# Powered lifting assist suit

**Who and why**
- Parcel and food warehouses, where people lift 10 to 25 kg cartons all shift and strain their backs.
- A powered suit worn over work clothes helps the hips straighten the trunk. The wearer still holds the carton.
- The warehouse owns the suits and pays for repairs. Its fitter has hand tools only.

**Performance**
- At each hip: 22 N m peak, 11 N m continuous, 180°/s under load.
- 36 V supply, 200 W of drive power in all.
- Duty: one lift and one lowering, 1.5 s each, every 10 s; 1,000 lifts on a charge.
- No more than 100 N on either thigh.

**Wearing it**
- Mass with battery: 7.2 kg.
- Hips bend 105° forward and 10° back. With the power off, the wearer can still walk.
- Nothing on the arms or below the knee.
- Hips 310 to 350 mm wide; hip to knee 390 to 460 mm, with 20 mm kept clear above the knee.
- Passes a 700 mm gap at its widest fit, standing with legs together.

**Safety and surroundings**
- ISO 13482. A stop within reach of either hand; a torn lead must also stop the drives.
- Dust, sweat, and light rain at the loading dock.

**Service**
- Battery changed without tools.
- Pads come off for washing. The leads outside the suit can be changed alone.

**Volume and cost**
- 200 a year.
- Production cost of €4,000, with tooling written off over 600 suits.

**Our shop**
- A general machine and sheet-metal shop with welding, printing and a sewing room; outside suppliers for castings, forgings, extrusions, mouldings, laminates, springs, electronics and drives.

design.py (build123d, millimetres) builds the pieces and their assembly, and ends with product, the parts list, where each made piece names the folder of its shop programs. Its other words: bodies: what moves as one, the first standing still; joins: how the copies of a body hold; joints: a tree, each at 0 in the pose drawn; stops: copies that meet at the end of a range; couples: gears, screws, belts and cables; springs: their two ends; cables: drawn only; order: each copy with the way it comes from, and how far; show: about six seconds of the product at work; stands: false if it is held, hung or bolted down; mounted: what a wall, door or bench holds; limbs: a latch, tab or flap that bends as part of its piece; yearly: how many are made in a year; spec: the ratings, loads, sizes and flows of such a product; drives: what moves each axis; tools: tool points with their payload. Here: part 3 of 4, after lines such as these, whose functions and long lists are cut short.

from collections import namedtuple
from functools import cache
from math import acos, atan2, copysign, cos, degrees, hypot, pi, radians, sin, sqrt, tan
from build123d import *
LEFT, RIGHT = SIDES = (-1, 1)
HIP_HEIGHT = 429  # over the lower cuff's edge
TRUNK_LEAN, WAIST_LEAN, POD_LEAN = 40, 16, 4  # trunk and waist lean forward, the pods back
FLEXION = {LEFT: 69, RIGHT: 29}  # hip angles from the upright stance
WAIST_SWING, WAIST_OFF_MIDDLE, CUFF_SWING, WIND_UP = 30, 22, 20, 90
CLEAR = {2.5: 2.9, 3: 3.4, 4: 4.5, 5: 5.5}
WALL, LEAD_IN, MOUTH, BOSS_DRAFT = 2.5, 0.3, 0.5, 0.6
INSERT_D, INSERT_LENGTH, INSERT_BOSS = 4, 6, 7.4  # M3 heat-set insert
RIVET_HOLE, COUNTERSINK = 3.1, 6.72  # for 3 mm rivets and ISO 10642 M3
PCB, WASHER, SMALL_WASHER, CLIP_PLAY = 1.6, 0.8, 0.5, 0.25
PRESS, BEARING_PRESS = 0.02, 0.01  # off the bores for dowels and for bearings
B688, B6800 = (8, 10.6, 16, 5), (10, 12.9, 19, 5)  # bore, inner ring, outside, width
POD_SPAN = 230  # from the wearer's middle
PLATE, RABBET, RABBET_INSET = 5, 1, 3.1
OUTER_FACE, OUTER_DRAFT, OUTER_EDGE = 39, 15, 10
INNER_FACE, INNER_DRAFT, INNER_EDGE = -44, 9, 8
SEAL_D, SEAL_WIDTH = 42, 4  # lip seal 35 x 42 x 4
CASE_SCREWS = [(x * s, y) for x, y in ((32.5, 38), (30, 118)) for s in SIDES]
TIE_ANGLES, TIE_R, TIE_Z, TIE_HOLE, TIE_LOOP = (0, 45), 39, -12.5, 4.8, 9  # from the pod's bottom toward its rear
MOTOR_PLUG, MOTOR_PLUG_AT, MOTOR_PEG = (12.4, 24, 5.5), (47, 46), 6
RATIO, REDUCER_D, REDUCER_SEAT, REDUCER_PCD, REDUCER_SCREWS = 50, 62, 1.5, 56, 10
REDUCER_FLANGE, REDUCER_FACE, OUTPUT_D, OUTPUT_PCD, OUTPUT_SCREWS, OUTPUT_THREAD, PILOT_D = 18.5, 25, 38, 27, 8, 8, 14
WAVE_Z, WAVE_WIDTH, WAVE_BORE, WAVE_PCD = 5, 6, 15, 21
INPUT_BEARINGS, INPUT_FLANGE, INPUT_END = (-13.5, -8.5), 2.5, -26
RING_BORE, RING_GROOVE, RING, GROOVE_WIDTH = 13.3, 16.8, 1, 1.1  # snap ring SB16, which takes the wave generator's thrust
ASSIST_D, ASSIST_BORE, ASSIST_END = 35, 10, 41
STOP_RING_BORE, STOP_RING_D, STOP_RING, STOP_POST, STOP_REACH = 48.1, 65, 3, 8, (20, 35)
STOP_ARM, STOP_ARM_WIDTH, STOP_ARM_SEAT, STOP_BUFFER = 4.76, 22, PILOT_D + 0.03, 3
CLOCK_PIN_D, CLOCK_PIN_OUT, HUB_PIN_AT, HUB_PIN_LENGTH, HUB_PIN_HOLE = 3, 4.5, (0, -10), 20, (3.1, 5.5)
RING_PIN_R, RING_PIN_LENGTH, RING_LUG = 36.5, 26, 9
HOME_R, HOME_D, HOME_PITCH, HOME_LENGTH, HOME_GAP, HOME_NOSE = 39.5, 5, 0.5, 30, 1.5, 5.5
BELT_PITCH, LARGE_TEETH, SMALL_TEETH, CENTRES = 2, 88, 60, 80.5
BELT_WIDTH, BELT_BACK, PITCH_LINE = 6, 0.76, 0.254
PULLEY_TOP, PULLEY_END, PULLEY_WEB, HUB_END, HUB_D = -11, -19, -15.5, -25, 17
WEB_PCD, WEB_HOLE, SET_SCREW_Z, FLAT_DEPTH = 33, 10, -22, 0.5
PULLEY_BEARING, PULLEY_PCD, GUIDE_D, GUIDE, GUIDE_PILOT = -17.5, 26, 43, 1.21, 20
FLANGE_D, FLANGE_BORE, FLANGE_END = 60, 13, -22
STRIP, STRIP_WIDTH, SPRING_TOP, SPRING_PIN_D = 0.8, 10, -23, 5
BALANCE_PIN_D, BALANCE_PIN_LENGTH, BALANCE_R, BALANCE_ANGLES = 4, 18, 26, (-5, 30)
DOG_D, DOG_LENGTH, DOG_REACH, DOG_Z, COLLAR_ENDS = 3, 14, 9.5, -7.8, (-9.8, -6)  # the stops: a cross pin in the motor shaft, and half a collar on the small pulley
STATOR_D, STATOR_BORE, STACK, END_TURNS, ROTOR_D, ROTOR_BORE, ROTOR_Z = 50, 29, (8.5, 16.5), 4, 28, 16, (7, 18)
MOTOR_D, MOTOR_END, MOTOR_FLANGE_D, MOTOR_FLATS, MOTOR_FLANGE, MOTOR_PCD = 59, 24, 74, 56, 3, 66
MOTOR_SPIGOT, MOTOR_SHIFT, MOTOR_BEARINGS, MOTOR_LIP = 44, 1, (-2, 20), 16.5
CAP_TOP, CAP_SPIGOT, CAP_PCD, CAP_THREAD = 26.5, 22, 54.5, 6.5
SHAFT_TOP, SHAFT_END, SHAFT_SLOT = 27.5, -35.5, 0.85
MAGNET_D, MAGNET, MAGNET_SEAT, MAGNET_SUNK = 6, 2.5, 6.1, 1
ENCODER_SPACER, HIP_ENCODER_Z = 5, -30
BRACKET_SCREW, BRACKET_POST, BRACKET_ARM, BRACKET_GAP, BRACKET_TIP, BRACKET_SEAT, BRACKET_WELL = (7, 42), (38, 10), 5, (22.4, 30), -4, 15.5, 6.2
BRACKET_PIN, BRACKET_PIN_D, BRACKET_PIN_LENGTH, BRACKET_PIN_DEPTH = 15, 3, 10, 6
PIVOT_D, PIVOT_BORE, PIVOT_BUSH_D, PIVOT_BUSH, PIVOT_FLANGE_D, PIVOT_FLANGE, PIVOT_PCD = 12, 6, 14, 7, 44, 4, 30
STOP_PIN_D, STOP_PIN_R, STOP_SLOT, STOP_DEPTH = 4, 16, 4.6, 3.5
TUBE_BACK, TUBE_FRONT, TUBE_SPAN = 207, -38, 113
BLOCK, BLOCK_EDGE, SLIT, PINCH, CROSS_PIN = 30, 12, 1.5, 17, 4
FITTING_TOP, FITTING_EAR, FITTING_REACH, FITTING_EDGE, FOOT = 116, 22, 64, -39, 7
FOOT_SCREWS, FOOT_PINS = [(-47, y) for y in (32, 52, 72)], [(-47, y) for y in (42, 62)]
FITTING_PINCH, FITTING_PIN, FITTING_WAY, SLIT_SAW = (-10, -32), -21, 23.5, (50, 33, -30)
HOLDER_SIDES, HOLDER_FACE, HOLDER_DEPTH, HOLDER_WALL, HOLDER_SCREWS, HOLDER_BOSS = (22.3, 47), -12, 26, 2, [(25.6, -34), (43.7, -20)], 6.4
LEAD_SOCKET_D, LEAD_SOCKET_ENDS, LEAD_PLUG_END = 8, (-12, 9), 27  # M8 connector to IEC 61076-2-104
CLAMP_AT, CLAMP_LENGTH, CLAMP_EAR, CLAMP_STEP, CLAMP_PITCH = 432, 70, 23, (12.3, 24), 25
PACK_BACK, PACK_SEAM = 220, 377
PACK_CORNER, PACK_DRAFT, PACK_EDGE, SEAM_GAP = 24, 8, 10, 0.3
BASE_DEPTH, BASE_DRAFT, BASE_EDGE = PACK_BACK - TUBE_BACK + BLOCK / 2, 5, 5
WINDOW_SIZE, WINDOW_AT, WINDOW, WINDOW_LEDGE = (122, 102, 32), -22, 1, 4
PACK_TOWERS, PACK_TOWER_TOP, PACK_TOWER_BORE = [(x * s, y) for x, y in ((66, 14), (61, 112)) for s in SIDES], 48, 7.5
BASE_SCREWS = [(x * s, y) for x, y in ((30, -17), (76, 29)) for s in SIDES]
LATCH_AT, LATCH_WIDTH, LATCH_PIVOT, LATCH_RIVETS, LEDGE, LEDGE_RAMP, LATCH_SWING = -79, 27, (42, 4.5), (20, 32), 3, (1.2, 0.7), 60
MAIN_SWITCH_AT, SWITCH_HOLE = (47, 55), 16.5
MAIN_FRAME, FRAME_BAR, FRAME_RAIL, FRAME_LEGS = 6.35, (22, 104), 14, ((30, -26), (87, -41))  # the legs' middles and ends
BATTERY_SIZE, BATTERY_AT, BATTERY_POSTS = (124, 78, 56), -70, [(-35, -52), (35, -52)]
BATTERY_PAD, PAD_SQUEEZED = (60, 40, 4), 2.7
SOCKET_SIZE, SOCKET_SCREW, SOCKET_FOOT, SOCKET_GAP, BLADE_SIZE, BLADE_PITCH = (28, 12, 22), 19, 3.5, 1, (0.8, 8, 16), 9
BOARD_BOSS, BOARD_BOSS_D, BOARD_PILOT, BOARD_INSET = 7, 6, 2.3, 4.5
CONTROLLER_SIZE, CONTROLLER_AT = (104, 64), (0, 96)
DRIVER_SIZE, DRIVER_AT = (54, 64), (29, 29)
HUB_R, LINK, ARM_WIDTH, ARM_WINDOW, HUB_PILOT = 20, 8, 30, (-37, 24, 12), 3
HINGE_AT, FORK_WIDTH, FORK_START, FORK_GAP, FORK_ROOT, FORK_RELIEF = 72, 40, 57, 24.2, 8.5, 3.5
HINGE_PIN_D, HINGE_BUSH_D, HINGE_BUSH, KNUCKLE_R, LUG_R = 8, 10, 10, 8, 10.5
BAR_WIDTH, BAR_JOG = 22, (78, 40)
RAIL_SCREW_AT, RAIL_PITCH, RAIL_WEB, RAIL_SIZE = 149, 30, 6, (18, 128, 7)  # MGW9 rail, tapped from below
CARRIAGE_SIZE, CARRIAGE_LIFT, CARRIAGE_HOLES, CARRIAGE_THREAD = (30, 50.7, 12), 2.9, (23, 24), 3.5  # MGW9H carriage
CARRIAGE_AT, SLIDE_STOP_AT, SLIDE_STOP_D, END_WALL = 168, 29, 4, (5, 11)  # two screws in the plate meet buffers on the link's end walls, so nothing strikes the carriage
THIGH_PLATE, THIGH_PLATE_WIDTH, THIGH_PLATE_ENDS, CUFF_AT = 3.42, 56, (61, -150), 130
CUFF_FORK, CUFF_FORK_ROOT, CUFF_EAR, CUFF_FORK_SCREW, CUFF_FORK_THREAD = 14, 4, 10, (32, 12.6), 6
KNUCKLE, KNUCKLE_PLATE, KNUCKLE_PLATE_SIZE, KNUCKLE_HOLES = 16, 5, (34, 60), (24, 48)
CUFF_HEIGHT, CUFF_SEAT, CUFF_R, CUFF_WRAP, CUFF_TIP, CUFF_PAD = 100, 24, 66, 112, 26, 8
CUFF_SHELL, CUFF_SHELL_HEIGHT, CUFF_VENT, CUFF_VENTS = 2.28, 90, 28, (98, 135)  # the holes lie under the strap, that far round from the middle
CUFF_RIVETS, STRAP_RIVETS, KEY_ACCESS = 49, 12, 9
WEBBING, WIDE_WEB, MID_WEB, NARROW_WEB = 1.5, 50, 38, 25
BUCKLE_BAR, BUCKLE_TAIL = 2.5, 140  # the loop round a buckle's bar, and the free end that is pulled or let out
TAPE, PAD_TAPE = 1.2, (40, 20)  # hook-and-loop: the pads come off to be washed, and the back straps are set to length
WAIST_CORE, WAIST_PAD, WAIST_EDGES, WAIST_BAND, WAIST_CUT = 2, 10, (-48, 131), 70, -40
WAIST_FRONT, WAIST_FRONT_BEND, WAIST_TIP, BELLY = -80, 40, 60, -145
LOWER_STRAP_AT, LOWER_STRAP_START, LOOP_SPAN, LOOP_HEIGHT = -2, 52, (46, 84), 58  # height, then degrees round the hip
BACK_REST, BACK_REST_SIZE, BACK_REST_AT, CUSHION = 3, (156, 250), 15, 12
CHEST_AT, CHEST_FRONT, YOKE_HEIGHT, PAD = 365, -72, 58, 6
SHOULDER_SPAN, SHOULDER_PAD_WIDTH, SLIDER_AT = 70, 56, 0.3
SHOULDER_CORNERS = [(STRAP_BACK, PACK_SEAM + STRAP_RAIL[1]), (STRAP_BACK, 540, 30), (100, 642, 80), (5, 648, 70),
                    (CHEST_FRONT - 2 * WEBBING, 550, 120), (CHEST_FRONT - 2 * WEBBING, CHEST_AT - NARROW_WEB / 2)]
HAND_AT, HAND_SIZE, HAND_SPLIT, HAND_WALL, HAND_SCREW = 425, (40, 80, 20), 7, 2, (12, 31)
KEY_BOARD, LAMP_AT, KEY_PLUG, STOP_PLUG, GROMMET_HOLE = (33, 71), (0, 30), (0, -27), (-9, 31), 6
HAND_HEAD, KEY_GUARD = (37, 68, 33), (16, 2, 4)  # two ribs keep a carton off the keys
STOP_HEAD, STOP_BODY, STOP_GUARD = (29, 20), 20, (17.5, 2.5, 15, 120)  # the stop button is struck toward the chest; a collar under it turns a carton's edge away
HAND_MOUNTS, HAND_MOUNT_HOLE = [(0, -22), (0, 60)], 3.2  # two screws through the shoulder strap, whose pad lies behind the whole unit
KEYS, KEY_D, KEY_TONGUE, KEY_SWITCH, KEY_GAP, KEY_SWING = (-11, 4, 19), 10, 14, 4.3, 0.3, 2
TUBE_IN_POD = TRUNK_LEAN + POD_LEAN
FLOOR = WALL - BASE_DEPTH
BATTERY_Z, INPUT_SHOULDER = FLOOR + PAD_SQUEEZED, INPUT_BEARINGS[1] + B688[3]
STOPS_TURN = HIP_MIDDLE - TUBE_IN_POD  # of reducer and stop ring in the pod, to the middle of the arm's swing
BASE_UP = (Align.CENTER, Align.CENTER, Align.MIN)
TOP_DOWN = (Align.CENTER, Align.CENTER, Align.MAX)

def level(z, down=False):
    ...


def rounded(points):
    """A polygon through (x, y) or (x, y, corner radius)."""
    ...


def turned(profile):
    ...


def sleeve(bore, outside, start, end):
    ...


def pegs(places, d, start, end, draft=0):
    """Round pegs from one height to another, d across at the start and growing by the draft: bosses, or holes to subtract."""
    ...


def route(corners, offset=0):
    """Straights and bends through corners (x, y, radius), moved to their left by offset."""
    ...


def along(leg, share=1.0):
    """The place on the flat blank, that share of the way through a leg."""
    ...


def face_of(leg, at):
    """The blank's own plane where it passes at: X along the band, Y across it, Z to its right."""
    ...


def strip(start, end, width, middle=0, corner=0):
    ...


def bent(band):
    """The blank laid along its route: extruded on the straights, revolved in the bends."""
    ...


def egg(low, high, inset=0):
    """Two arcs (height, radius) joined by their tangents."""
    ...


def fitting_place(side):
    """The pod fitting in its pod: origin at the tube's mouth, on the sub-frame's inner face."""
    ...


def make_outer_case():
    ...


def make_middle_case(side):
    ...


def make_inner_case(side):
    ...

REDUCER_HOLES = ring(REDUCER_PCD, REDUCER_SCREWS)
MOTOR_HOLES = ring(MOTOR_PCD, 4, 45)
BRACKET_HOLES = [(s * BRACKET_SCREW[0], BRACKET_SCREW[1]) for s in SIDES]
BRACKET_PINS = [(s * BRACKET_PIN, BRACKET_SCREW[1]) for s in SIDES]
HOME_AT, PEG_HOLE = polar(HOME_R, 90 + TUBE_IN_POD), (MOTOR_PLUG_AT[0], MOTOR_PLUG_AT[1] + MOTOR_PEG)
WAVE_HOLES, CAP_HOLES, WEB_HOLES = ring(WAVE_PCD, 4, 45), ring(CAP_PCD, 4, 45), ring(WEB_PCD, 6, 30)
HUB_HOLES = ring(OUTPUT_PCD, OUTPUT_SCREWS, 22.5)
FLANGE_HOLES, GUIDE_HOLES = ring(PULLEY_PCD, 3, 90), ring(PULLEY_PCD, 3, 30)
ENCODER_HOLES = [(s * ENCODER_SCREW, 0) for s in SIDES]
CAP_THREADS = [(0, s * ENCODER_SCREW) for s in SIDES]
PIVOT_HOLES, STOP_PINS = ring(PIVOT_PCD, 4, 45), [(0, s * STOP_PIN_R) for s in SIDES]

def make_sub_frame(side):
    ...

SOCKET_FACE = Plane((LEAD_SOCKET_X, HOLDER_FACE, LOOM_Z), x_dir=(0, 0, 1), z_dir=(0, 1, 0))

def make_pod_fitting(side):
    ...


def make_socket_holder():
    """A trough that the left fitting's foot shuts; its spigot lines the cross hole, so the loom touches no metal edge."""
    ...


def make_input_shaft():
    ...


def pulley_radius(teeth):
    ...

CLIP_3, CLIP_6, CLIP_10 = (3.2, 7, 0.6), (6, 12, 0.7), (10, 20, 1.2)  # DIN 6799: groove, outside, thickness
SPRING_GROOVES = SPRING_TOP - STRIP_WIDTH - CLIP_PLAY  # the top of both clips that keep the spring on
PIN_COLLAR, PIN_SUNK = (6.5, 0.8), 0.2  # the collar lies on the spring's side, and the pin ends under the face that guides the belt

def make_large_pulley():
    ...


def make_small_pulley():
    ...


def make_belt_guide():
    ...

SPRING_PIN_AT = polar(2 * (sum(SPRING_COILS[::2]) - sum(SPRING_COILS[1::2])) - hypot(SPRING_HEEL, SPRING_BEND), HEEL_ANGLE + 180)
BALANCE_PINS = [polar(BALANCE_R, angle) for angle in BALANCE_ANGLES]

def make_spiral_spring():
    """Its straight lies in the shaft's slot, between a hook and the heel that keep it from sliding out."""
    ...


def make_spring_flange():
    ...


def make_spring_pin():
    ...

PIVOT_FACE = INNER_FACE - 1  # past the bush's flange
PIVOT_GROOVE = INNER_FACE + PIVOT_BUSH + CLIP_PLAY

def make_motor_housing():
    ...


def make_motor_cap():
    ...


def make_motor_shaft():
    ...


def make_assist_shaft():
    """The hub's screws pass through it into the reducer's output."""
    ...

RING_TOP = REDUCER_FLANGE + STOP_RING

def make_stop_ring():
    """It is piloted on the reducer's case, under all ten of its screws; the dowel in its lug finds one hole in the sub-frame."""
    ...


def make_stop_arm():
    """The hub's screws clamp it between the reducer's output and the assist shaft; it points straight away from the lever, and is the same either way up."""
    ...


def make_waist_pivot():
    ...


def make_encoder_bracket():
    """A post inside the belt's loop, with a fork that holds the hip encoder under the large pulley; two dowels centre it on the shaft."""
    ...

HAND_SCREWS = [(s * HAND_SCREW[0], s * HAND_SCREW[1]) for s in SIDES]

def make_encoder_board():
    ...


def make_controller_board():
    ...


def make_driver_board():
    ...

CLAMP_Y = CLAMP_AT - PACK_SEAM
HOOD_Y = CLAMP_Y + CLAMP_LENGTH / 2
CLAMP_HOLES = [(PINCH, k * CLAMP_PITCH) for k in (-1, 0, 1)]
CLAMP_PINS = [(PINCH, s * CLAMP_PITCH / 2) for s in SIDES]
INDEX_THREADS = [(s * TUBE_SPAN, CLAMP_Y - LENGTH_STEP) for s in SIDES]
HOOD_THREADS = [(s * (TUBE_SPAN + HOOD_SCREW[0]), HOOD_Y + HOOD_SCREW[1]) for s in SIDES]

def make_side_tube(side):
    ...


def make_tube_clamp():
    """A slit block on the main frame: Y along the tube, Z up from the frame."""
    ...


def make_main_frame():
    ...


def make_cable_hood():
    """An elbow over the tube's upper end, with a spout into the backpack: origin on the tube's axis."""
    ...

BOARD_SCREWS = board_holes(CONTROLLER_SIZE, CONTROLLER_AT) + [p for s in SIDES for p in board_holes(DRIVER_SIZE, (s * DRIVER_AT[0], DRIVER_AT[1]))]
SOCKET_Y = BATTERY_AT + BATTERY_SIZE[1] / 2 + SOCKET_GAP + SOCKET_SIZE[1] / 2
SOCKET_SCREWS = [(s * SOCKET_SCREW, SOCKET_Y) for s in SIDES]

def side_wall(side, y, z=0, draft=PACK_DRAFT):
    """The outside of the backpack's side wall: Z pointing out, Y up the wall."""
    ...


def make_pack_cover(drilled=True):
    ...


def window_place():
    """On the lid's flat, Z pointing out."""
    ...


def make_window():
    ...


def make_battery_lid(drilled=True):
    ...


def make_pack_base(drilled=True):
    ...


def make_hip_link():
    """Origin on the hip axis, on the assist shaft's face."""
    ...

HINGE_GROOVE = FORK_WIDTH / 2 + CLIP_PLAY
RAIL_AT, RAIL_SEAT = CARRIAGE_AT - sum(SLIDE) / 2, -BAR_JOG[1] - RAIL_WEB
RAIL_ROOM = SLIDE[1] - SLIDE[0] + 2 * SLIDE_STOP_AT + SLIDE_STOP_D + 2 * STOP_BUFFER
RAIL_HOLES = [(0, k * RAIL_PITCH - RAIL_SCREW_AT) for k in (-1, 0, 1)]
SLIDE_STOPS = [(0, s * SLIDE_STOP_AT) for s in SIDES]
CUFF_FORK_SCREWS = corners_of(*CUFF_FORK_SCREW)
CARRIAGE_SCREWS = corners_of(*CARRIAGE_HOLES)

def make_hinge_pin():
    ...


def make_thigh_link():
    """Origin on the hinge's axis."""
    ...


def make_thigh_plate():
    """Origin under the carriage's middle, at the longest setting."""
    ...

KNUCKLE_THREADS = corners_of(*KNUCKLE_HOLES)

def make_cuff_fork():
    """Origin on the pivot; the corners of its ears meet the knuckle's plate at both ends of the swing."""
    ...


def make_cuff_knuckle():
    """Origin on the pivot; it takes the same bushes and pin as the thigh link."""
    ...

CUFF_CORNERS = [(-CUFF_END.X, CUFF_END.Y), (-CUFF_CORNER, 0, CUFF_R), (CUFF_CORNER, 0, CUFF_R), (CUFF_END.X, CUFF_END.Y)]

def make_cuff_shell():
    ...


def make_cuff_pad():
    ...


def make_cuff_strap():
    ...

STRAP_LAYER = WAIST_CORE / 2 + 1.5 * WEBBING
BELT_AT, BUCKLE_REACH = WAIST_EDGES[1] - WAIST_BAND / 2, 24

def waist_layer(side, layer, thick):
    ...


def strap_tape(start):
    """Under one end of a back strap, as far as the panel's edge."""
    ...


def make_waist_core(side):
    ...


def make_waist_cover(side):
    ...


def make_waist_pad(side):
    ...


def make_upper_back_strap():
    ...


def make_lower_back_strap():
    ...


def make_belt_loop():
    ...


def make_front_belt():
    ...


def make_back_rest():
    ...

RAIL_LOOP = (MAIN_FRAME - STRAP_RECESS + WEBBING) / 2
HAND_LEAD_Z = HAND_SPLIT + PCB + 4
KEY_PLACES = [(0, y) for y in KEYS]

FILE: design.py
def hand_form(wall=0):
    """A flat body for the keys, and a deeper head for the stop button."""
    (width, height, depth), (start, top, head) = HAND_SIZE, HAND_HEAD
    with BuildPart() as form:
        for low, deep in ((start, head), (-height / 2, depth)):
            with BuildPart() as block:
                with BuildSketch(level(wall)):
                    add(strip(wall - width / 2, width / 2 - wall, top - low - 2 * wall, (top + low) / 2, 6 - wall))
                extrude(amount=deep - 2 * wall)
                fillet(block.edges().group_by(Axis.Z)[-1], 3 - wall)
    return form.part


def lead_slot(width, top):
    """From the seam toward the grommet: the front's slot lets the finished lead be laid in, and the back's tongue shuts it."""
    with BuildPart() as slot:
        with Locations((0, -HAND_SIZE[1] / 2, HAND_SPLIT)):
            Box(width, HAND_WALL, top - HAND_SPLIT, align=(Align.CENTER, Align.MIN, Align.MIN))
    return slot.part


HAND_LEAD = Plane((0, -HAND_SIZE[1] / 2, HAND_LEAD_Z), z_dir=(0, -1, 0))
STOP_AT = (0, sum(HAND_HEAD[:2]) / 2)


def make_hand_back():
    """A post carries the board under each switch."""
    with BuildPart() as back:
        add(hand_form() - hand_form(HAND_WALL))
        split(bisect_by=level(HAND_SPLIT), keep=Keep.BOTTOM)
        add(lead_slot(GROMMET_HOLE - 0.4, HAND_LEAD_Z - 2))
        with Locations(HAND_LEAD):
            Hole(GROMMET_HOLE / 2, 2 * HAND_WALL)
        add(pegs(HAND_SCREWS, 7.5, 1, HAND_SPLIT) + pegs(KEY_PLACES, 5.4, 1, HAND_SPLIT) + pegs(HAND_MOUNTS, 7, 1, HAND_SPLIT))
        add(pegs(HAND_SCREWS, 2.5, 0, HAND_SPLIT) + pegs(HAND_SCREWS, 4.8, 0, 2) + pegs(HAND_MOUNTS, BOARD_PILOT, 0, HAND_SPLIT), mode=Mode.SUBTRACT)
    return back.part


def make_hand_front():
    """Each key is a tongue of the face, with a stud that stands just over its switch."""
    depth, seat, tongue, (radius, wall, height, arc) = HAND_SIZE[2], HAND_SPLIT + PCB, KEY_TONGUE, STOP_GUARD
    with BuildPart() as front:
        add(hand_form())
        with BuildSketch(level(depth - HAND_WALL / 2)):
            with BuildLine(mode=Mode.PRIVATE):
                collar = CenterArc(STOP_AT, radius, -90 - arc / 2, arc)
            SlotArc(collar, wall)
        extrude(amount=HAND_HEAD[2] + height - depth + HAND_WALL / 2, dir=(0, 0, 1))
        add(hand_form(HAND_WALL), mode=Mode.SUBTRACT)
        split(bisect_by=level(HAND_SPLIT))
        with BuildSketch(level(depth)):
            with Locations(*((-tongue / 2, y) for y in KEYS)):
                RectangleRounded(tongue + KEY_D + 3, KEY_D + 3, 1)
                RectangleRounded(tongue + KEY_D + 1, KEY_D + 1, 1.5, mode=Mode.SUBTRACT)
            split(bisect_by=Plane.YZ.offset(-tongue))
        extrude(amount=-HAND_WALL, mode=Mode.SUBTRACT)
        add(pegs(KEY_PLACES, KEY_D - 1, depth, depth + 1, -30) + pegs(KEY_PLACES, 3, seat + KEY_SWITCH + KEY_GAP, depth) + pegs(HAND_SCREWS, 5.4, seat, depth - 1))
        add(pegs(HAND_SCREWS, 1.7, seat, depth - HAND_WALL) + pegs([LAMP_AT], 3, seat, depth), mode=Mode.SUBTRACT)
        with BuildSketch(level(depth)):
            with GridLocations(2 * KEY_GUARD[0], 0, 2, 1):
                SlotOverall(HAND_SIZE[1] - 16, KEY_GUARD[1], rotation=90)
        extrude(amount=KEY_GUARD[2])
        add(lead_slot(GROMMET_HOLE, HAND_LEAD_Z), mode=Mode.SUBTRACT)
        with Locations(HAND_LEAD):
            Hole(GROMMET_HOLE / 2, 2 * HAND_WALL)
        add(pegs([STOP_AT], SWITCH_HOLE, HAND_HEAD[2] - HAND_WALL, HAND_HEAD[2]), mode=Mode.SUBTRACT)
    return front.part


# ================================================================ bought parts
@cache
def make_screw(standard, d, length):
    head, height, key = {"ISO4762": {2.5: (4.5, 2.5, 2), 3: (5.5, 3, 2.5), 4: (7, 4, 3), 5: (8.5, 5, 4)}, "ISO7380": {3: (5.7, 1.65, 2), 4: (7.6, 2.2, 2.5), 5: (9.5, 2.75, 3)},
                         "ISO10642": {3: (6.72, 0, 2)}, "ISO4026": {3: (3, 0, 1.5)}, "TAPPING": {2.2: (4.2, 1.8, 1.6), 2.9: (5.5, 2.4, 2.2)}}[standard][d]
    if standard == "ISO4762":
        crown = [(d / 2, 0), (head / 2, 0), (head / 2, height, 0.1 * d)]
    elif height:
        crown = [(d / 2, 0), (head / 2, 0), (head / 2, 0.2 * height), (0.42 * head, 0.6 * height), (0.26 * head, height)]
    else:
        crown = [(d / 2, (d - head) / 2 - 0.01), (head / 2, 0)]
    with BuildPart() as screw:
        add(turned([(0, -length), (d / 2, -length, 0.12 * d), *crown, (0, height)]))
        with BuildSketch(level(height)):
            RegularPolygon(key / 2, 6, major_radius=False)
        extrude(amount=-0.4 * d, mode=Mode.SUBTRACT)
    return screw.part


def make_rivet(d, grip):
    head, height = 0.875 * d, 0.6 * d
    return turned([(0, -grip - height), (head / 2, -grip - 0.8 * height), (head, -grip), (d / 2, -grip), (d / 2, 0), (head, 0), (head / 2, 0.8 * height), (0, height)])


def make_dowel(d, length):
    return turned([(0, 0), (d / 2, 0, 0.4), (d / 2, length, 0.4), (0, length)])


def make_clip(clip):
    groove, outside, thick = clip
    with BuildPart() as washer:
        add(sleeve(groove, outside, 0, thick))
        Box(outside, 0.85 * groove, thick, align=(Align.MIN, Align.CENTER, Align.MIN), mode=Mode.SUBTRACT)
    return washer.part


def make_snap_ring():
    with BuildPart() as clip:
        add(sleeve(RING_BORE, RING_GROOVE, 0, RING))
        Box(RING_GROOVE, 5, RING, align=(Align.MIN, Align.CENTER, Align.MIN), mode=Mode.SUBTRACT)
    return clip.part


def make_inner_ring(bearing):
    return sleeve(bearing[0], bearing[1], 0, bearing[3])


def make_outer_ring(bearing):
    return sleeve(bearing[1] + 0.4, bearing[2], 0, bearing[3])


def make_bush(bore, outside, flange, length):
    """A flanged polymer bush; the flange, 1 thick, lies under z = 0."""
    return turned([(bore / 2, -1), (flange / 2, -1), (flange / 2, 0), (outside / 2, 0), (outside / 2, length, LEAD_IN), (bore / 2, length)])


def make_grommet(wall):
    hole = GROMMET_HOLE / 2
    return turned([(1.6, -wall - 1.2), (hole + 1, -wall - 1.2, 0.6), (hole + 1, -wall), (hole, -wall), (hole, 0), (hole + 1.2, 0), (hole + 1.2, 1.5), (2.4, 5), (1.6, 5)])


def make_lip_seal():
    """As sold: its rubber case is larger than the bore, and its lip smaller than the shaft."""
    case, shaft = SEAL_D / 2 + 0.1, ASSIST_D / 2
    return turned([(case, -SEAL_WIDTH, LEAD_IN), (case, 0, LEAD_IN), (shaft + 0.5, 0), (shaft - 0.2, -2.6), (shaft + 0.4, -3.2), (shaft + 1.3, -1.2),
                   (case - 1.3, -1.2), (case - 1.3, -SEAL_WIDTH)])


def push_peg(hole):
    """A split, barbed peg through the sub-frame, from z = 0 upward."""
    with BuildPart() as peg:
        add(turned([(0, 0), (hole / 2 - 0.1, 0), (hole / 2 - 0.1, PLATE), (hole / 2 + 0.4, PLATE), (hole / 2 - 0.8, PLATE + 2.5), (0, PLATE + 2.5)]))
        with Locations((0, 0, 0.5)):
            Box(2 * hole, hole - 3, 2 * PLATE, align=BASE_UP, mode=Mode.SUBTRACT)
    return peg.part


def make_cable_tie():
    with BuildPart() as tie:
        add([push_peg(TIE_HOLE), *pegs([(0, 0)], 7, -2.5, 0)])
        with BuildSketch(Plane.YZ):
            with Locations((0, TIE_Z + PLATE)):
                Circle(TIE_LOOP / 2 + 1.1)
                Circle(TIE_LOOP / 2, mode=Mode.SUBTRACT)
        extrude(amount=1.8, both=True)
    return tie.part


def make_motor_plug():
    """Plug and socket, mated, on a peg in the sub-frame."""
    with BuildPart() as pair:
        Box(*MOTOR_PLUG, align=BASE_UP)
        fillet(pair.edges().filter_by(Axis.Y), 1.5)
        add(Pos(0, MOTOR_PEG) * Rot(180, 0, 0) * push_peg(CLEAR[5]))
    return pair.part


def make_reducer_case():
    with BuildPart() as case:
        add(turned([(22.2, -REDUCER_SEAT), (REDUCER_D / 2 - 0.01, -REDUCER_SEAT, LEAD_IN), (REDUCER_D / 2 - 0.01, REDUCER_FLANGE), (24, REDUCER_FLANGE),
                    (24, REDUCER_FACE - 2), (OUTPUT_D / 2 + 0.05, REDUCER_FACE - 2), (OUTPUT_D / 2 + 0.05, 15), (22.2, 15)]))
        with Locations(*REDUCER_HOLES):
            Hole(CLEAR[3] / 2)
    return case.part


def make_reducer_output():
    with BuildPart() as output:
        add(turned([(21, WAVE_Z - 1), (22.1, WAVE_Z - 1), (22.1, 14.95), (OUTPUT_D / 2, 14.95), (OUTPUT_D / 2, REDUCER_FACE), (PILOT_D / 2, REDUCER_FACE, LEAD_IN),
                    (PILOT_D / 2, REDUCER_FACE - 3), (0, REDUCER_FACE - 3), (0, 13), (21, 13)]))
        add(pegs(HUB_HOLES, 5, REDUCER_FACE - OUTPUT_THREAD, REDUCER_FACE), mode=Mode.SUBTRACT)
    return output.part


def make_wave_generator():
    with BuildPart() as wave:
        add(sleeve(WAVE_BORE, 41.9, WAVE_Z, WAVE_Z + WAVE_WIDTH))
        with Locations(*WAVE_HOLES):
            Hole(3 / 2)
    return wave.part


def make_stator():
    (low, top), turns = STACK, STATOR_D / 2 - 1.5
    return turned([(STATOR_BORE / 2, low - END_TURNS, 1), (turns, low - END_TURNS, 1), (turns, low), (STATOR_D / 2 - 0.02, low), (STATOR_D / 2 - 0.02, top),
                   (turns, top), (turns, top + END_TURNS, 1), (STATOR_BORE / 2, top + END_TURNS, 1)])


def make_belt():
    ends = (0, pulley_radius(LARGE_TEETH)), (CENTRES, pulley_radius(SMALL_TEETH))
    with BuildPart() as belt:
        with BuildSketch():
            add(egg(*ends, -BELT_BACK))
            add(egg(*ends), mode=Mode.SUBTRACT)
        extrude(amount=BELT_WIDTH / 2, both=True)
    return belt.part


def make_rail():
    width, length, height = RAIL_SIZE
    with BuildPart() as rail:
        Box(width, length, height, align=TOP_DOWN)
        with Locations(*((x, y + RAIL_AT) for x, y in RAIL_HOLES)):
            Hole(4 / 2)
        with Locations(*((s * width / 2, 0, 1.5 - height) for s in SIDES)):
            Box(1.6, length, 1.2, mode=Mode.SUBTRACT)
    return rail.part

def make_carriage():
    width, length, height = CARRIAGE_SIZE
    with BuildPart() as carriage:
        with Locations((0, 0, -CARRIAGE_LIFT)):
            Box(width, length, height - CARRIAGE_LIFT, align=TOP_DOWN)
        Box(RAIL_SIZE[0] + 0.1, length, RAIL_SIZE[2] + 0.05, align=TOP_DOWN, mode=Mode.SUBTRACT)
        with Locations(*((s * (RAIL_SIZE[0] / 2 + 0.25), 0, 1.5 - RAIL_SIZE[2]) for s in SIDES)):
            Box(2, length, 1.1)
        add(pegs(CARRIAGE_SCREWS, 3, -height, CARRIAGE_THREAD - height), mode=Mode.SUBTRACT)
    return carriage.part


def make_hex_nut(d, flats, height):
    with BuildPart() as nut:
        with BuildSketch():
            RegularPolygon(flats / 2, 6, major_radius=False)
            Circle(d / 2, mode=Mode.SUBTRACT)
        extrude(amount=height)
    return nut.part


def make_lead_socket():
    """It is fitted from inside the wall, with its wires on it."""
    (back, front), r, seat = LEAD_SOCKET_ENDS, LEAD_SOCKET_D / 2, -HOLDER_WALL
    return turned([(0, back), (r, back), (r, seat - 2), (r + 1.5, seat - 2), (r + 1.5, seat), (r, seat), (r, front, LEAD_IN), (0, front)])


def make_lead_plug():
    front, r = LEAD_SOCKET_ENDS[1], LEAD_SOCKET_D / 2
    return turned([(r, 3), (r + 1, 3, LEAD_IN), (r + 1, 12, LEAD_IN), (r + 0.3, 12), (r + 0.3, 20), (2.4, LEAD_PLUG_END), (0, LEAD_PLUG_END), (0, front), (r, front)])


def make_cam_buckle():
    with BuildPart() as buckle:
        with BuildSketch():
            RectangleRounded(CUFF_TIP - 6, CUFF_RIVETS + 9, 3)
        extrude(amount=2)
        Box(CUFF_TIP - 6, MID_WEB + 4, 7, align=BASE_UP)
        Box(CUFF_TIP, MID_WEB + 1, WEBBING - 0.2, align=BASE_UP, mode=Mode.SUBTRACT)
        with Locations(*((0, s * CUFF_RIVETS / 2) for s in SIDES)):
            Hole(3.2 / 2)
    return buckle.part


def make_buckle(web):
    """A side-release buckle, shut: X along the straps, Z through them, origin between its two bars, against which it nips the webbing."""
    bar = BUCKLE_BAR - WEBBING / 2
    with BuildPart() as buckle:
        with BuildSketch():
            RectangleRounded(2 * BUCKLE_REACH + 8, web + 9, 4)
            with Locations(*((0, s * (web / 2 + 9)) for s in SIDES)):
                Circle(8, mode=Mode.SUBTRACT)
            with Locations(*((s * BUCKLE_REACH, 0) for s in SIDES)):
                Rectangle(2 * BUCKLE_BAR + WEBBING - 0.4, web + 1, mode=Mode.SUBTRACT)
            with Locations(*((s * (BUCKLE_REACH + 4), 0) for s in SIDES)):
                Rectangle(8, web + 1, mode=Mode.SUBTRACT)
        extrude(amount=5, both=True)
        with Locations(*((s * BUCKLE_REACH, 0) for s in SIDES)):
            Cylinder(bar, web + 2, rotation=(90, 0, 0))
    return buckle.part


def make_strap_slider():
    """Both runs of the strap pass through it, one on each side of its bars."""
    with BuildPart() as slider:
        with BuildSketch(level(RAIL_LOOP)):
            RectangleRounded(24, NARROW_WEB + 8, 3)
        extrude(amount=RAIL_LOOP + 2, both=True)
        with Locations((0, 0, 0), (0, 0, 2 * RAIL_LOOP)):
            Box(24, NARROW_WEB + 1, WEBBING - 0.2, mode=Mode.SUBTRACT)
        with GridLocations(11, 0, 2, 1):
            Box(5, NARROW_WEB + 1, 8 * RAIL_LOOP, mode=Mode.SUBTRACT)
    return slider.part


def make_latch_base():
    """A draw latch on the lid's side: Y up the wall from the rim, Z out."""
    y, z = LATCH_PIVOT
    with BuildPart() as base:
        add(extrude(strip(-9, 9, 32, y - 12, 2), 1.5, dir=(0, 0, 1), mode=Mode.PRIVATE))
        with Locations((0, y, z)):
            Cylinder(3.2, 18, rotation=(0, 90, 0))
            Cylinder(1.5, LATCH_WIDTH, rotation=(0, 90, 0))
        with Locations(*((0, at) for at in LATCH_RIVETS)):
            Hole(RIVET_HOLE / 2)
    return base.part


def make_latch_lever():
    (y, z), lean = LATCH_PIVOT, radians(PACK_DRAFT)
    under = lambda out, down: (-down * cos(lean) - out * sin(lean), out * cos(lean) - down * sin(lean))  # square to the base's ledge
    with BuildPart() as lever:
        with BuildSketch(Plane.YZ):
            add(rounded([(y + 3, z - 2.9, 2.8), (y + 3, z + 3.2, 2.8), (-6, z + 2, 2), under(0.8, WALL + 1.8), under(0.8, WALL), under(LEDGE + 0.4, WALL), (4, LEDGE + 0.6), (10, 1.6)]))
            with Locations((y, z)):
                Circle(1.55, mode=Mode.SUBTRACT)
        extrude(amount=LATCH_WIDTH / 2, both=True)
        with Locations((0, 12, 0)):
            Box(18.4, y, z + 5, align=(Align.CENTER, Align.MIN, Align.MIN), mode=Mode.SUBTRACT)
    return lever.part


def make_battery():
    """Its three slots slide down over the socket's blades; past a wide mouth, sprung contacts pinch each blade from both sides."""
    thick, reach, height = BLADE_SIZE
    slot = [(3 * thick, 0), (thick, 4), (thick, height / 2), (thick / 2, height / 2 + 2), (thick / 2, BOARD_BOSS + height)]
    with BuildPart() as battery:
        Box(*BATTERY_SIZE, align=BASE_UP)
        fillet(battery.edges().filter_by(Axis.Z) + battery.edges().group_by(Axis.Z)[-1], 6)
        with BuildSketch(Plane.XZ.offset(-BATTERY_SIZE[1] / 2)):
            with Locations(*((k * BLADE_PITCH, 0) for k in (-1, 0, 1))):
                add(rounded(slot + [(-x, z) for x, z in reversed(slot)]))
        extrude(amount=reach, mode=Mode.SUBTRACT)
    return battery.part


def make_battery_socket():
    with BuildPart() as socket:
        Box(*SOCKET_SIZE, align=BASE_UP)
        Box(2 * SOCKET_SCREW + 8, SOCKET_SIZE[1] - 3, SOCKET_FOOT, align=BASE_UP)
        with Locations(*((k * BLADE_PITCH, -(SOCKET_SIZE[1] + BLADE_SIZE[1]) / 2) for k in (-1, 0, 1))):  # plus, thermistor, minus
            Box(*BLADE_SIZE, align=BASE_UP)
        with Locations(*((s * SOCKET_SCREW, 0) for s in SIDES)):
            Hole(3.2 / 2)
    return socket.part


def make_main_switch():
    return turned([(0, -30), (7, -30), (7, -10), (8, -10), (8, 0), (11, 0), (11, 3, 1), (8, 3), (8, 6, 1), (0, 6)])


def make_stop_button():
    """A mushroom head that latches when struck, and is turned to release."""
    head, height = STOP_HEAD[0] / 2, STOP_HEAD[1]
    return turned([(0, -STOP_BODY), (7, -STOP_BODY), (7, -10), (8, -10), (8, 0), (10, 0), (10, 4, 0.5), (7, 4), (7, 9), (head, 11), (head, height - 4), (head - 2, height - 1.5), (7, height), (0, height)])


# ================================================================ where things stand
HIP = Pos(0, 0, HIP_HEIGHT)
TRUNK, WAIST = HIP * Rot(0, -TRUNK_LEAN, 0), HIP * Rot(0, -WAIST_LEAN, 0)
PACK = TRUNK * Plane((PACK_BACK, 0, PACK_SEAM), x_dir=(0, 1, 0), z_dir=(1, 0, 0)).location
POD = {s: HIP * Rot(0, POD_LEAN, 0) * Plane((0, s * POD_SPAN, 0), x_dir=(-s, 0, 0), z_dir=(0, s, 0)).location for s in SIDES}
FITTING = {s: POD[s] * fitting_place(s) for s in SIDES}
MOTOR = {s: POD[s] * Pos(0, CENTRES) * Rot(0, 0, 90 + 90 * s) for s in SIDES}  # its leads point to the rear
PIVOT = {s: POD[s] * Rot(0, 0, s * WAIST_OFF_MIDDLE) for s in SIDES}
LEVER = {s: POD[s] * Rot(0, 0, s * (FLEXION[s] - TUBE_IN_POD)) for s in SIDES}
STOPS = {s: POD[s] * Rot(0, 0, s * STOPS_TURN) for s in SIDES}
HOME = {s: POD[s] * Pos(-s * HOME_AT[0], HOME_AT[1]) for s in SIDES}
LEAD_SOCKET = FITTING[LEFT] * SOCKET_FACE.location
HINGE = {s: LEVER[s] * Pos(0, -HINGE_AT, ASSIST_END) for s in SIDES}
CARRIAGE = {s: HINGE[s] * Pos(0, -CARRIAGE_AT, RAIL_SEAT) for s in SIDES}
PLATE_BACK = {s: CARRIAGE[s] * Pos(0, 0, -CARRIAGE_SIZE[2] - THIGH_PLATE) for s in SIDES}
CUFF_PIVOT = {s: PLATE_BACK[s] * Pos(0, -CUFF_AT, -CUFF_FORK) for s in SIDES}
CUFF = {s: CUFF_PIVOT[s] * Plane((0, 0, -KNUCKLE - CUFF_SHELL / 2), x_dir=(-s, 0, 0), z_dir=(0, s, 0)).location for s in SIDES}
CAM_BUCKLE = {s: CUFF[s] * face_of(route(CUFF_CORNERS)[0], CUFF_TIP / 2).location * Rot(0, 180, 0) * Pos(0, 0, CUFF_SHELL / 2) for s in SIDES}
STRAP_END = {s: CUFF[s] * face_of(tip, along(tip, 0.5)).location * Rot(0, 180, 0) * Pos(0, 0, CUFF_SHELL / 2 + WEBBING) for s in SIDES for tip in route(CUFF_CORNERS)[-1:]}
CLAMP = {s: PACK * Pos(s * TUBE_SPAN, CLAMP_Y, -BASE_DEPTH) * Rot(0, 0, 90 - 90 * s) for s in SIDES}
HOOD = {s: PACK * Pos(s * TUBE_SPAN, HOOD_Y, BLOCK / 2 - BASE_DEPTH) * Rot(0, 90 - 90 * s, 0) for s in SIDES}
LATCH = {s: PACK * side_wall(s, LATCH_AT).location for s in SIDES}
MAIN_SWITCH = PACK * side_wall(RIGHT, *MAIN_SWITCH_AT).location
CONTROLLER = PACK * Pos(*CONTROLLER_AT, FLOOR + BOARD_BOSS)
DRIVER = {s: PACK * Pos(s * DRIVER_AT[0], DRIVER_AT[1], FLOOR + BOARD_BOSS) for s in SIDES}
HIP_ENCODER = {s: POD[s] * Pos(0, 0, HIP_ENCODER_Z - PCB) for s in SIDES}
MOTOR_ENCODER = {s: MOTOR[s] * Pos(0, 0, CAP_TOP + ENCODER_SPACER + PCB) * Rot(0, 0, 90) * Rot(0, 180, 0) for s in SIDES}
FLIP = {s: Rot(90 - 90 * s, 0, 0) for s in SIDES}  # turns a right-hand strap over for the left side
CHEST = TRUNK * Pos(0, 0, CHEST_AT)
SHOULDER = {s: TRUNK * Pos(0, s * SHOULDER_SPAN) * Rot(90, 0, 0) for s in SIDES}
HAND = TRUNK * Plane((SHOULDER_CORNERS[-1][0] - WEBBING / 2, -SHOULDER_SPAN, HAND_AT), x_dir=(0, -1, 0), z_dir=(-1, 0, 0)).location
REST_Z = -BASE_DEPTH - MAIN_FRAME - WEBBING - BACK_REST
STOP_BUTTON = HAND * Pos(*STOP_AT, HAND_HEAD[2])
ACROSS, FACING_FRONT = Rot(0, 90, 0), Plane((0, 0, 0), x_dir=(0, 1, 0), z_dir=(1, 0, 0)).location


def seats(frames, places, z, down=False):
    """A place for a screw on each of the frames, its head on top, or underneath if down."""
    frames = frames.values() if isinstance(frames, dict) else [frames]
    return [frame * Pos(x, y, z) * Rot(180 * down, 0, 0) for frame in frames for x, y in places]


def at(frames, z=0):
    return seats(frames, [(0, 0)], z)


def pad_tapes(side):
    """On the inner faces of one side's cuff shell and waist core."""
    cuff, waist = route(CUFF_CORNERS), waist_layer(side, 0, WAIST_CORE)[1]
    inside = lambda leg, y, thick, turn, over=0: face_of(leg, along(leg, 0.5)).location * Pos(0, y) * Rot(over, 0, turn) * Pos(0, 0, thick / 2)
    return [*(CUFF[side] * inside(cuff[k], y, CUFF_SHELL, turn) for k, y, turn in ((0, 0, 90), (2, 0, 0), (4, -24, 90), (4, 24, 90))),
            *(WAIST * inside(waist[k], y, WAIST_CORE, turn, 90 - 90 * side) for k, y, turn in ((0, BELT_AT, 90), (2, BELT_AT, 0), (4, BELT_AT, 90), (4, -10, 90)))]


def copies(places, piece):
    return [place * piece for place in places]


SCREWS = {  # standard, size, length; the machine screws are bought with a nylon locking patch
    "Reducer screw": ("ISO4762", 3, 30), "Wave screw": ("ISO4762", 3, 8), "Motor screw": ("ISO4762", 3, 8),
    "Cap screw": ("ISO4762", 2.5, 8), "Motor encoder screw": ("ISO4762", 2.5, 10), "Set screw": ("ISO4026", 3, 5), "Guide screw": ("ISO7380", 3, 8),
    "Flange screw": ("ISO10642", 3, 10), "Bracket screw": ("ISO4762", 3, 20), "Hip encoder screw": ("ISO4762", 2.5, 6), "Foot screw": ("ISO4762", 5, 12),
    "Pinch screw": ("ISO4762", 4, 25), "Case screw": ("ISO4762", 3, 12), "Pivot screw": ("ISO7380", 4, 6), "Clamp screw": ("ISO4762", 5, 30),
    "Hood screw": ("ISO7380", 4, 35), "Base screw": ("ISO7380", 4, 8), "Board screw": ("TAPPING", 2.9, 8), "Socket screw": ("TAPPING", 2.9, 9.5),
    "Cover screw": ("ISO4762", 3, 8), "Hub screw": ("ISO7380", 5, 30), "Rail screw": ("ISO7380", 4, 12), "Carriage screw": ("ISO7380", 3, 6),
    "Fork screw": ("ISO10642", 3, 8), "Cuff screw": ("ISO7380", 4, 8), "Rest screw": ("ISO7380", 4, 10), "Hand screw": ("TAPPING", 2.2, 13),
    "Mount screw": ("TAPPING", 2.9, 9.5), "Index screw": ("ISO7380", 4, 12), "Yoke screw": ("ISO7380", 4, 10), "Holder screw": ("ISO7380", 3, 25),
    "Slide stop": ("ISO7380", SLIDE_STOP_D, 8)}


def screws(name, places):
    return copies(places, make_screw(*SCREWS[name]))


if __name__ == "__main__":
    insert, magnet, washer = sleeve(3, INSERT_D, -INSERT_LENGTH, 0), pegs([(0, 0)], MAGNET_D, 0, MAGNET)[0], sleeve(4.3, 9, 0, WASHER)
    input_bearings = [POD[s] * Pos(0, 0, z) for s in SIDES for z in INPUT_BEARINGS]
    motor_bearings = [MOTOR[s] * Pos(0, 0, z) for s in SIDES for z in MOTOR_BEARINGS]
    slider_leg = route(SHOULDER_CORNERS)[2]
    hinges = [(s, frame[s]) for s in SIDES for frame in (HINGE, CUFF_PIVOT)]
    pad_tape, (near, far) = Box(*PAD_TAPE, TAPE, align=BASE_UP), STOP_REACH
    buffer, small_washer = Box(STOP_BUFFER, far - near, STOP_ARM, align=BASE_UP), sleeve(3.2, 7, 0, SMALL_WASHER)
    strap_rivet_places = [(s * STRAP_RIVETS / 2, 0) for s in SIDES]
    assembly = Compound(children=[
        PACK * Pos(0, 0, -BASE_DEPTH - MAIN_FRAME) * make_main_frame(),  # Main frame-1
        *copies(CLAMP.values(), make_tube_clamp()),  # Tube clamp
        *screws("Clamp screw", seats(CLAMP, CLAMP_HOLES, CLAMP_STEP[1])),  # Clamp screw
        TRUNK * make_side_tube(LEFT),  # Left tube-1
        TRUNK * make_side_tube(RIGHT),  # Right tube-1
        *copies(seats(CLAMP, CLAMP_PINS, -PLATE), make_dowel(CROSS_PIN, PLATE + FOOT)),  # Clamp pin
        *screws("Index screw", seats(PACK, INDEX_THREADS, -BASE_DEPTH - MAIN_FRAME, down=True)),  # Index screw
        FITTING[LEFT] * make_pod_fitting(LEFT),  # Left fitting-1
        FITTING[RIGHT] * make_pod_fitting(RIGHT),  # Right fitting-1
        *copies(seats(FITTING, [(0, FITTING_PIN)], -BLOCK), make_dowel(CROSS_PIN, BLOCK)),  # Fitting pin
        *screws("Pinch screw", [FITTING[s] * Pos(-s * PINCH, y) for s in SIDES for y in FITTING_PINCH]),  # Pinch screw
        *screws("Foot screw", [POD[s] * Pos(-s * x, y) for s in SIDES for x, y in FOOT_SCREWS]),  # Foot screw
        *copies([POD[s] * Pos(-s * x, y, -PLATE - FOOT) for s in SIDES for x, y in FOOT_PINS], make_dowel(CROSS_PIN, PLATE + FOOT)),  # Foot pin
        POD[LEFT] * make_sub_frame(LEFT),  # Left sub-frame-1
        POD[RIGHT] * make_sub_frame(RIGHT),  # Right sub-frame-1
        *copies(at(POD), make_outer_case()),  # Outer case
        POD[LEFT] * make_middle_case(LEFT),  # Left middle case-1
        POD[RIGHT] * make_middle_case(RIGHT),  # Right middle case-1
        POD[LEFT] * make_inner_case(LEFT),  # Left inner case-1
        POD[RIGHT] * make_inner_case(RIGHT),  # Right inner case-1
        *copies(seats(POD, CASE_SCREWS, 0, down=True), insert),  # Case insert
        *screws("Case screw", seats(POD, CASE_SCREWS, -PLATE - WALL, down=True)),  # Case screw
        *copies(at(POD, OUTER_FACE - WALL), make_lip_seal()),  # Lip seal
        *copies([POD[s] * Rot(0, 0, -s * angle) * Pos(0, -TIE_R, -PLATE) for s in SIDES for angle in TIE_ANGLES], make_cable_tie()),  # Cable tie
        *copies([POD[s] * Pos(-s * MOTOR_PLUG_AT[0], MOTOR_PLUG_AT[1]) for s in SIDES], make_motor_plug()),  # Motor plug
        FITTING[LEFT] * make_socket_holder(),  # Socket holder-1
        *screws("Holder screw", seats(FITTING[LEFT], HOLDER_SCREWS, -HOLDER_DEPTH, down=True)),  # Holder screw
        LEAD_SOCKET * make_lead_socket(),  # Lead socket-1
        LEAD_SOCKET * make_hex_nut(LEAD_SOCKET_D, 10, 2),  # Lead socket nut-1
        LEAD_SOCKET * make_lead_plug(),  # Lead plug-1
        *copies(at(STOPS), make_reducer_case()),  # Reducer case
        *copies(at(LEVER), make_reducer_output()),  # Reducer output
        *copies(at(POD), make_wave_generator()),  # Wave generator
        *copies(at(STOPS), make_stop_ring()),  # Stop ring
        *copies(seats(STOPS, [(0, RING_PIN_R)], -CLOCK_PIN_OUT), make_dowel(CLOCK_PIN_D, RING_PIN_LENGTH)),  # Ring pin
        *screws("Reducer screw", seats(STOPS, REDUCER_HOLES, RING_TOP)),  # Reducer screw
        *copies(at(LEVER, REDUCER_FACE), make_stop_arm()),  # Stop arm
        *copies([LEVER[s] * Pos(-s * k * (STOP_ARM_WIDTH + STOP_BUFFER) / 2, (near + far) / 2, REDUCER_FACE) for s in SIDES for k in SIDES], buffer),  # Hip buffer
        *copies(seats(LEVER, [(0, HOME_R)], REDUCER_FACE), magnet),  # Home magnet
        *copies(at(HOME, REDUCER_FACE - HOME_GAP - HOME_LENGTH), make_dowel(HOME_D, HOME_LENGTH)),  # Home switch
        *copies(at(HOME), make_hex_nut(HOME_D, 8, 2.7)),  # Home switch nut
        *copies(at(POD), make_input_shaft()),  # Input shaft
        *screws("Wave screw", seats(POD, WAVE_HOLES, WAVE_Z - INPUT_FLANGE, down=True)),  # Wave screw
        *copies(input_bearings, make_inner_ring(B688)),  # Input bearing inner
        *copies(input_bearings, make_outer_ring(B688)),  # Input bearing outer
        *copies(at(POD, INPUT_SHOULDER), make_snap_ring()),  # Snap ring
        *copies(at(POD), sleeve(8.1, 10.4, PULLEY_WEB, INPUT_BEARINGS[0])),  # Pulley spacer
        *copies(at(POD), make_large_pulley()),  # Large pulley
        *screws("Set screw", [POD[s] * Pos(HUB_D / 2, 0, SET_SCREW_Z) * ACROSS for s in SIDES]),  # Set screw
        *copies(at(POD, INPUT_END + MAGNET_SUNK - MAGNET), magnet),  # Hip magnet
        *copies(at(POD), make_encoder_bracket()),  # Encoder bracket
        *copies(seats(POD, BRACKET_PINS, -BRACKET_PIN_LENGTH), make_dowel(BRACKET_PIN_D, BRACKET_PIN_LENGTH)),  # Bracket pin
        *screws("Bracket screw", seats(POD, BRACKET_HOLES, -PLATE - BRACKET_SEAT, down=True)),  # Bracket screw
        *copies([*HIP_ENCODER.values(), *MOTOR_ENCODER.values()], make_encoder_board()),  # Encoder board
        *screws("Hip encoder screw", seats(HIP_ENCODER, ENCODER_HOLES, PCB)),  # Hip encoder screw
        *copies(at(POD, (PULLEY_TOP + PULLEY_END) / 2), make_belt()),  # Belt
        *copies(at(MOTOR), make_motor_housing()),  # Motor housing
        *screws("Motor screw", seats(MOTOR, MOTOR_HOLES, MOTOR_FLANGE)),  # Motor screw
        *copies(at(MOTOR), make_motor_cap()),  # Motor cap
        *screws("Cap screw", seats(MOTOR, CAP_HOLES, CAP_TOP)),  # Cap screw
        *copies(at(MOTOR), make_stator()),  # Stator
        *copies(at(MOTOR), sleeve(ROTOR_BORE, ROTOR_D, *ROTOR_Z)),  # Rotor
        *copies(at(MOTOR), make_motor_shaft()),  # Motor shaft
        *copies([MOTOR[s] * Pos(0, DOG_REACH, DOG_Z) * Rot(90, 0, 0) for s in SIDES], make_dowel(DOG_D, DOG_LENGTH)),  # Dog pin
        *copies(motor_bearings, make_inner_ring(B6800)),  # Motor bearing inner
        *copies(motor_bearings, make_outer_ring(B6800)),  # Motor bearing outer
        *copies(at(MOTOR, SHAFT_TOP - MAGNET_SUNK), magnet),  # Motor magnet
        *copies(seats(MOTOR, CAP_THREADS, CAP_TOP), sleeve(2.7, 5, 0, ENCODER_SPACER)),  # Encoder spacer
        *screws("Motor encoder screw", seats(MOTOR, CAP_THREADS, CAP_TOP + ENCODER_SPACER + PCB)),  # Motor encoder screw
        *copies(at(MOTOR), make_small_pulley()),  # Small pulley
        *copies(at(MOTOR, PULLEY_BEARING), make_inner_ring(B688)),  # Pulley bearing inner
        *copies(at(MOTOR, PULLEY_BEARING), make_outer_ring(B688)),  # Pulley bearing outer
        *copies(at(MOTOR, PULLEY_TOP), make_belt_guide()),  # Belt guide
        *screws("Guide screw", seats(MOTOR, GUIDE_HOLES, PULLEY_TOP + GUIDE)),  # Guide screw
        *copies(at(MOTOR), make_spring_flange()),  # Spring flange
        *screws("Flange screw", seats(MOTOR, FLANGE_HOLES, FLANGE_END, down=True)),  # Flange screw
        *copies(seats(MOTOR, [SPRING_PIN_AT], 0), make_spring_pin()),  # Spring pin
        *copies(seats(MOTOR, BALANCE_PINS, PULLEY_END - PIN_SUNK - BALANCE_PIN_LENGTH), make_dowel(BALANCE_PIN_D, BALANCE_PIN_LENGTH)),  # Balance pin
        *copies(at(MOTOR), sleeve(8.1, 10.4, SPRING_TOP, PULLEY_BEARING)),  # Spring spacer
        *copies(at(MOTOR, SPRING_TOP - STRIP_WIDTH / 2), make_spiral_spring()),  # Spiral spring
        *copies(at(MOTOR, SPRING_GROOVES - CLIP_6[2]), make_clip(CLIP_6)),  # Shaft clip
        *copies(seats(MOTOR, [SPRING_PIN_AT], SPRING_GROOVES - CLIP_3[2]), make_clip(CLIP_3)),  # Eye clip
        *copies(at(LEVER), make_assist_shaft()),  # Assist shaft
        *copies(seats(LEVER, [HUB_PIN_AT], ASSIST_END + CLOCK_PIN_OUT - HUB_PIN_LENGTH), make_dowel(CLOCK_PIN_D, HUB_PIN_LENGTH)),  # Hub pin
        *copies(at(LEVER, ASSIST_END), make_hip_link()),  # Hip link
        *screws("Hub screw", seats(LEVER, HUB_HOLES, ASSIST_END + LINK)),  # Hub screw
        *copies([frame * Rot(0, -90 * s, 0) for s, frame in hinges], make_hinge_pin()),  # Hinge pin
        *copies([frame * Rot(0, -90 * s, 0) * Pos(0, 0, HINGE_GROOVE) * Rot(0, 0, 90) for s, frame in hinges], make_clip(CLIP_6)),  # Hinge clip
        *copies([frame * Rot(0, 90 * k, 0) * Pos(0, 0, -BAR_WIDTH / 2) for _, frame in hinges for k in SIDES], make_bush(HINGE_PIN_D - PRESS, HINGE_BUSH_D, 15, HINGE_BUSH - 1)),  # Hinge bush
        *copies(at(HINGE), make_thigh_link()),  # Thigh link
        *copies(seats(HINGE, [(0, -RAIL_AT)], RAIL_SEAT), make_rail()),  # Rail
        *screws("Rail screw", seats(HINGE, RAIL_HOLES, -BAR_JOG[1])),  # Rail screw
        *copies(at(CARRIAGE), make_carriage()),  # Carriage
        *copies(at(PLATE_BACK), make_thigh_plate()),  # Thigh plate
        *screws("Carriage screw", seats(PLATE_BACK, CARRIAGE_SCREWS, 0, down=True)),  # Carriage screw
        *screws("Slide stop", seats(PLATE_BACK, SLIDE_STOPS, 0, down=True)),  # Slide stop
        *copies([HINGE[s] * Pos(0, k * (RAIL_ROOM - STOP_BUFFER) / 2 - RAIL_AT, RAIL_SEAT - END_WALL[1]) * Rot(0, 0, 90) for s in SIDES for k in SIDES], buffer),  # Slide buffer
        *copies(at(CUFF_PIVOT), make_cuff_fork()),  # Cuff fork
        *screws("Fork screw", seats(CUFF_PIVOT, CUFF_FORK_SCREWS, CUFF_FORK + THIGH_PLATE)),  # Fork screw
        *copies(at(CUFF_PIVOT), make_cuff_knuckle()),  # Cuff knuckle
        *screws("Cuff screw", seats(CUFF_PIVOT, KNUCKLE_THREADS, -KNUCKLE - CUFF_SHELL, down=True)),  # Cuff screw
        *copies(at(CUFF), make_cuff_shell()),  # Cuff shell
        *copies(at(CUFF), make_cuff_pad()),  # Cuff pad
        *copies(at(CUFF), make_cuff_strap()),  # Cuff strap
        *copies(at(CAM_BUCKLE), make_cam_buckle()),  # Cuff buckle
        *copies(seats(CAM_BUCKLE, [(0, s * CUFF_RIVETS / 2) for s in SIDES], 2), make_rivet(3, CUFF_SHELL + 2)),  # Buckle rivet
        *copies(seats(STRAP_END, strap_rivet_places, 0), small_washer),  # Strap washer
        *copies(seats(STRAP_END, strap_rivet_places, SMALL_WASHER), make_rivet(3, CUFF_SHELL + WEBBING + SMALL_WASHER)),  # Strap rivet
        *copies(at(POD, INNER_FACE), make_bush(PIVOT_D + 0.02, PIVOT_BUSH_D, 20, PIVOT_BUSH)),  # Pivot bush
        *copies(at(PIVOT), make_waist_pivot()),  # Waist pivot
        *copies(at(PIVOT, PIVOT_GROOVE), make_clip(CLIP_10)),  # Pivot clip
        *copies(seats(PIVOT, STOP_PINS, PIVOT_FACE - PIVOT_FLANGE), make_dowel(STOP_PIN_D, 8)),  # Stop pin
        *screws("Pivot screw", seats(PIVOT, PIVOT_HOLES, PIVOT_FACE - PIVOT_FLANGE - WAIST_CORE, down=True)),  # Pivot screw
        WAIST * make_waist_core(LEFT),  # Left waist core-1
        WAIST * make_waist_core(RIGHT),  # Right waist core-1
        WAIST * make_waist_cover(LEFT),  # Left waist cover-1

        WAIST * make_waist_cover(RIGHT),  # Right waist cover-1
        WAIST * make_waist_pad(LEFT),  # Left waist pad-1
        WAIST * make_waist_pad(RIGHT),  # Right waist pad-1
        *copies([place for s in SIDES for place in pad_tapes(s)], pad_tape),  # Pad tape
        *copies([WAIST * Pos(0, 0, WAIST_EDGES[1] - MID_WEB / 2) * FLIP[-s] for s in SIDES], bent(strap_tape(0))),  # Upper strap tape
        *copies([WAIST * Pos(0, 0, LOWER_STRAP_AT) * FLIP[-s] for s in SIDES], bent(strap_tape(LOWER_STRAP_START))),  # Lower strap tape
        WAIST * Pos(0, 0, WAIST_EDGES[1] - MID_WEB / 2) * make_upper_back_strap(),  # Upper back strap-1
        WAIST * Pos(0, 0, LOWER_STRAP_AT) * make_lower_back_strap(),  # Lower back strap-1
        *copies([WAIST * Pos(0, 0, WAIST_EDGES[1] - LOOP_HEIGHT / 2) * FLIP[-s] for s in SIDES], make_belt_loop()),  # Belt loop
        *copies([WAIST * Pos(0, 0, BELT_AT) * FLIP[s] for s in SIDES], make_front_belt()),  # Front belt
        WAIST * Pos(BELLY - STRAP_LAYER - BUCKLE_BAR, 0, BELT_AT) * FACING_FRONT * make_buckle(WIDE_WEB),  # Waist buckle-1
        PACK * make_pack_base(),  # Pack base-1
        *copies(seats(PACK, BASE_SCREWS, FLOOR), washer),  # Base washer
        *screws("Base screw", seats(PACK, BASE_SCREWS, FLOOR + WASHER)),  # Base screw
        *copies(at(HOOD), make_cable_hood()),  # Cable hood
        *screws("Hood screw", seats(PACK, HOOD_THREADS, BLOCK - BASE_DEPTH)),  # Hood screw
        CONTROLLER * make_controller_board(),  # Controller board-1
        *copies(at(DRIVER), make_driver_board()),  # Driver board
        *screws("Board screw", seats(PACK, BOARD_SCREWS, FLOOR + BOARD_BOSS + PCB)),  # Board screw
        PACK * Pos(0, SOCKET_Y, FLOOR + BOARD_BOSS) * make_battery_socket(),  # Battery socket-1
        *screws("Socket screw", seats(PACK, SOCKET_SCREWS, FLOOR + BOARD_BOSS + SOCKET_FOOT)),  # Socket screw
        PACK * Pos(0, BATTERY_AT, FLOOR) * Box(*BATTERY_PAD, align=BASE_UP),  # Battery pad-1
        PACK * Pos(0, BATTERY_AT, BATTERY_Z) * make_battery(),  # Battery-1
        PACK * make_pack_cover(),  # Pack cover-1
        *copies(seats(PACK, PACK_TOWERS, PACK_TOWER_TOP, down=True), insert),  # Cover insert
        *screws("Cover screw", seats(PACK, PACK_TOWERS, PACK_TOWER_TOP - WALL, down=True)),  # Cover screw
        MAIN_SWITCH * make_main_switch(),  # Main switch-1
        MAIN_SWITCH * sleeve(16, 21, -WALL - 4, -WALL),  # Main switch nut-1
        PACK * make_battery_lid(),  # Battery lid-1
        PACK * window_place().location * Pos(0, 0, -WINDOW) * make_window(),  # Window-1
        *copies(at(LATCH), make_latch_base()),  # Latch base
        *copies(at(LATCH), make_latch_lever()),  # Latch lever
        *copies(seats(LATCH, [(0, y) for y in LATCH_RIVETS], 1.5), make_rivet(3, WALL + 1.5)),  # Latch rivet
        PACK * Pos(0, 0, REST_Z) * make_back_rest(),  # Back rest-1
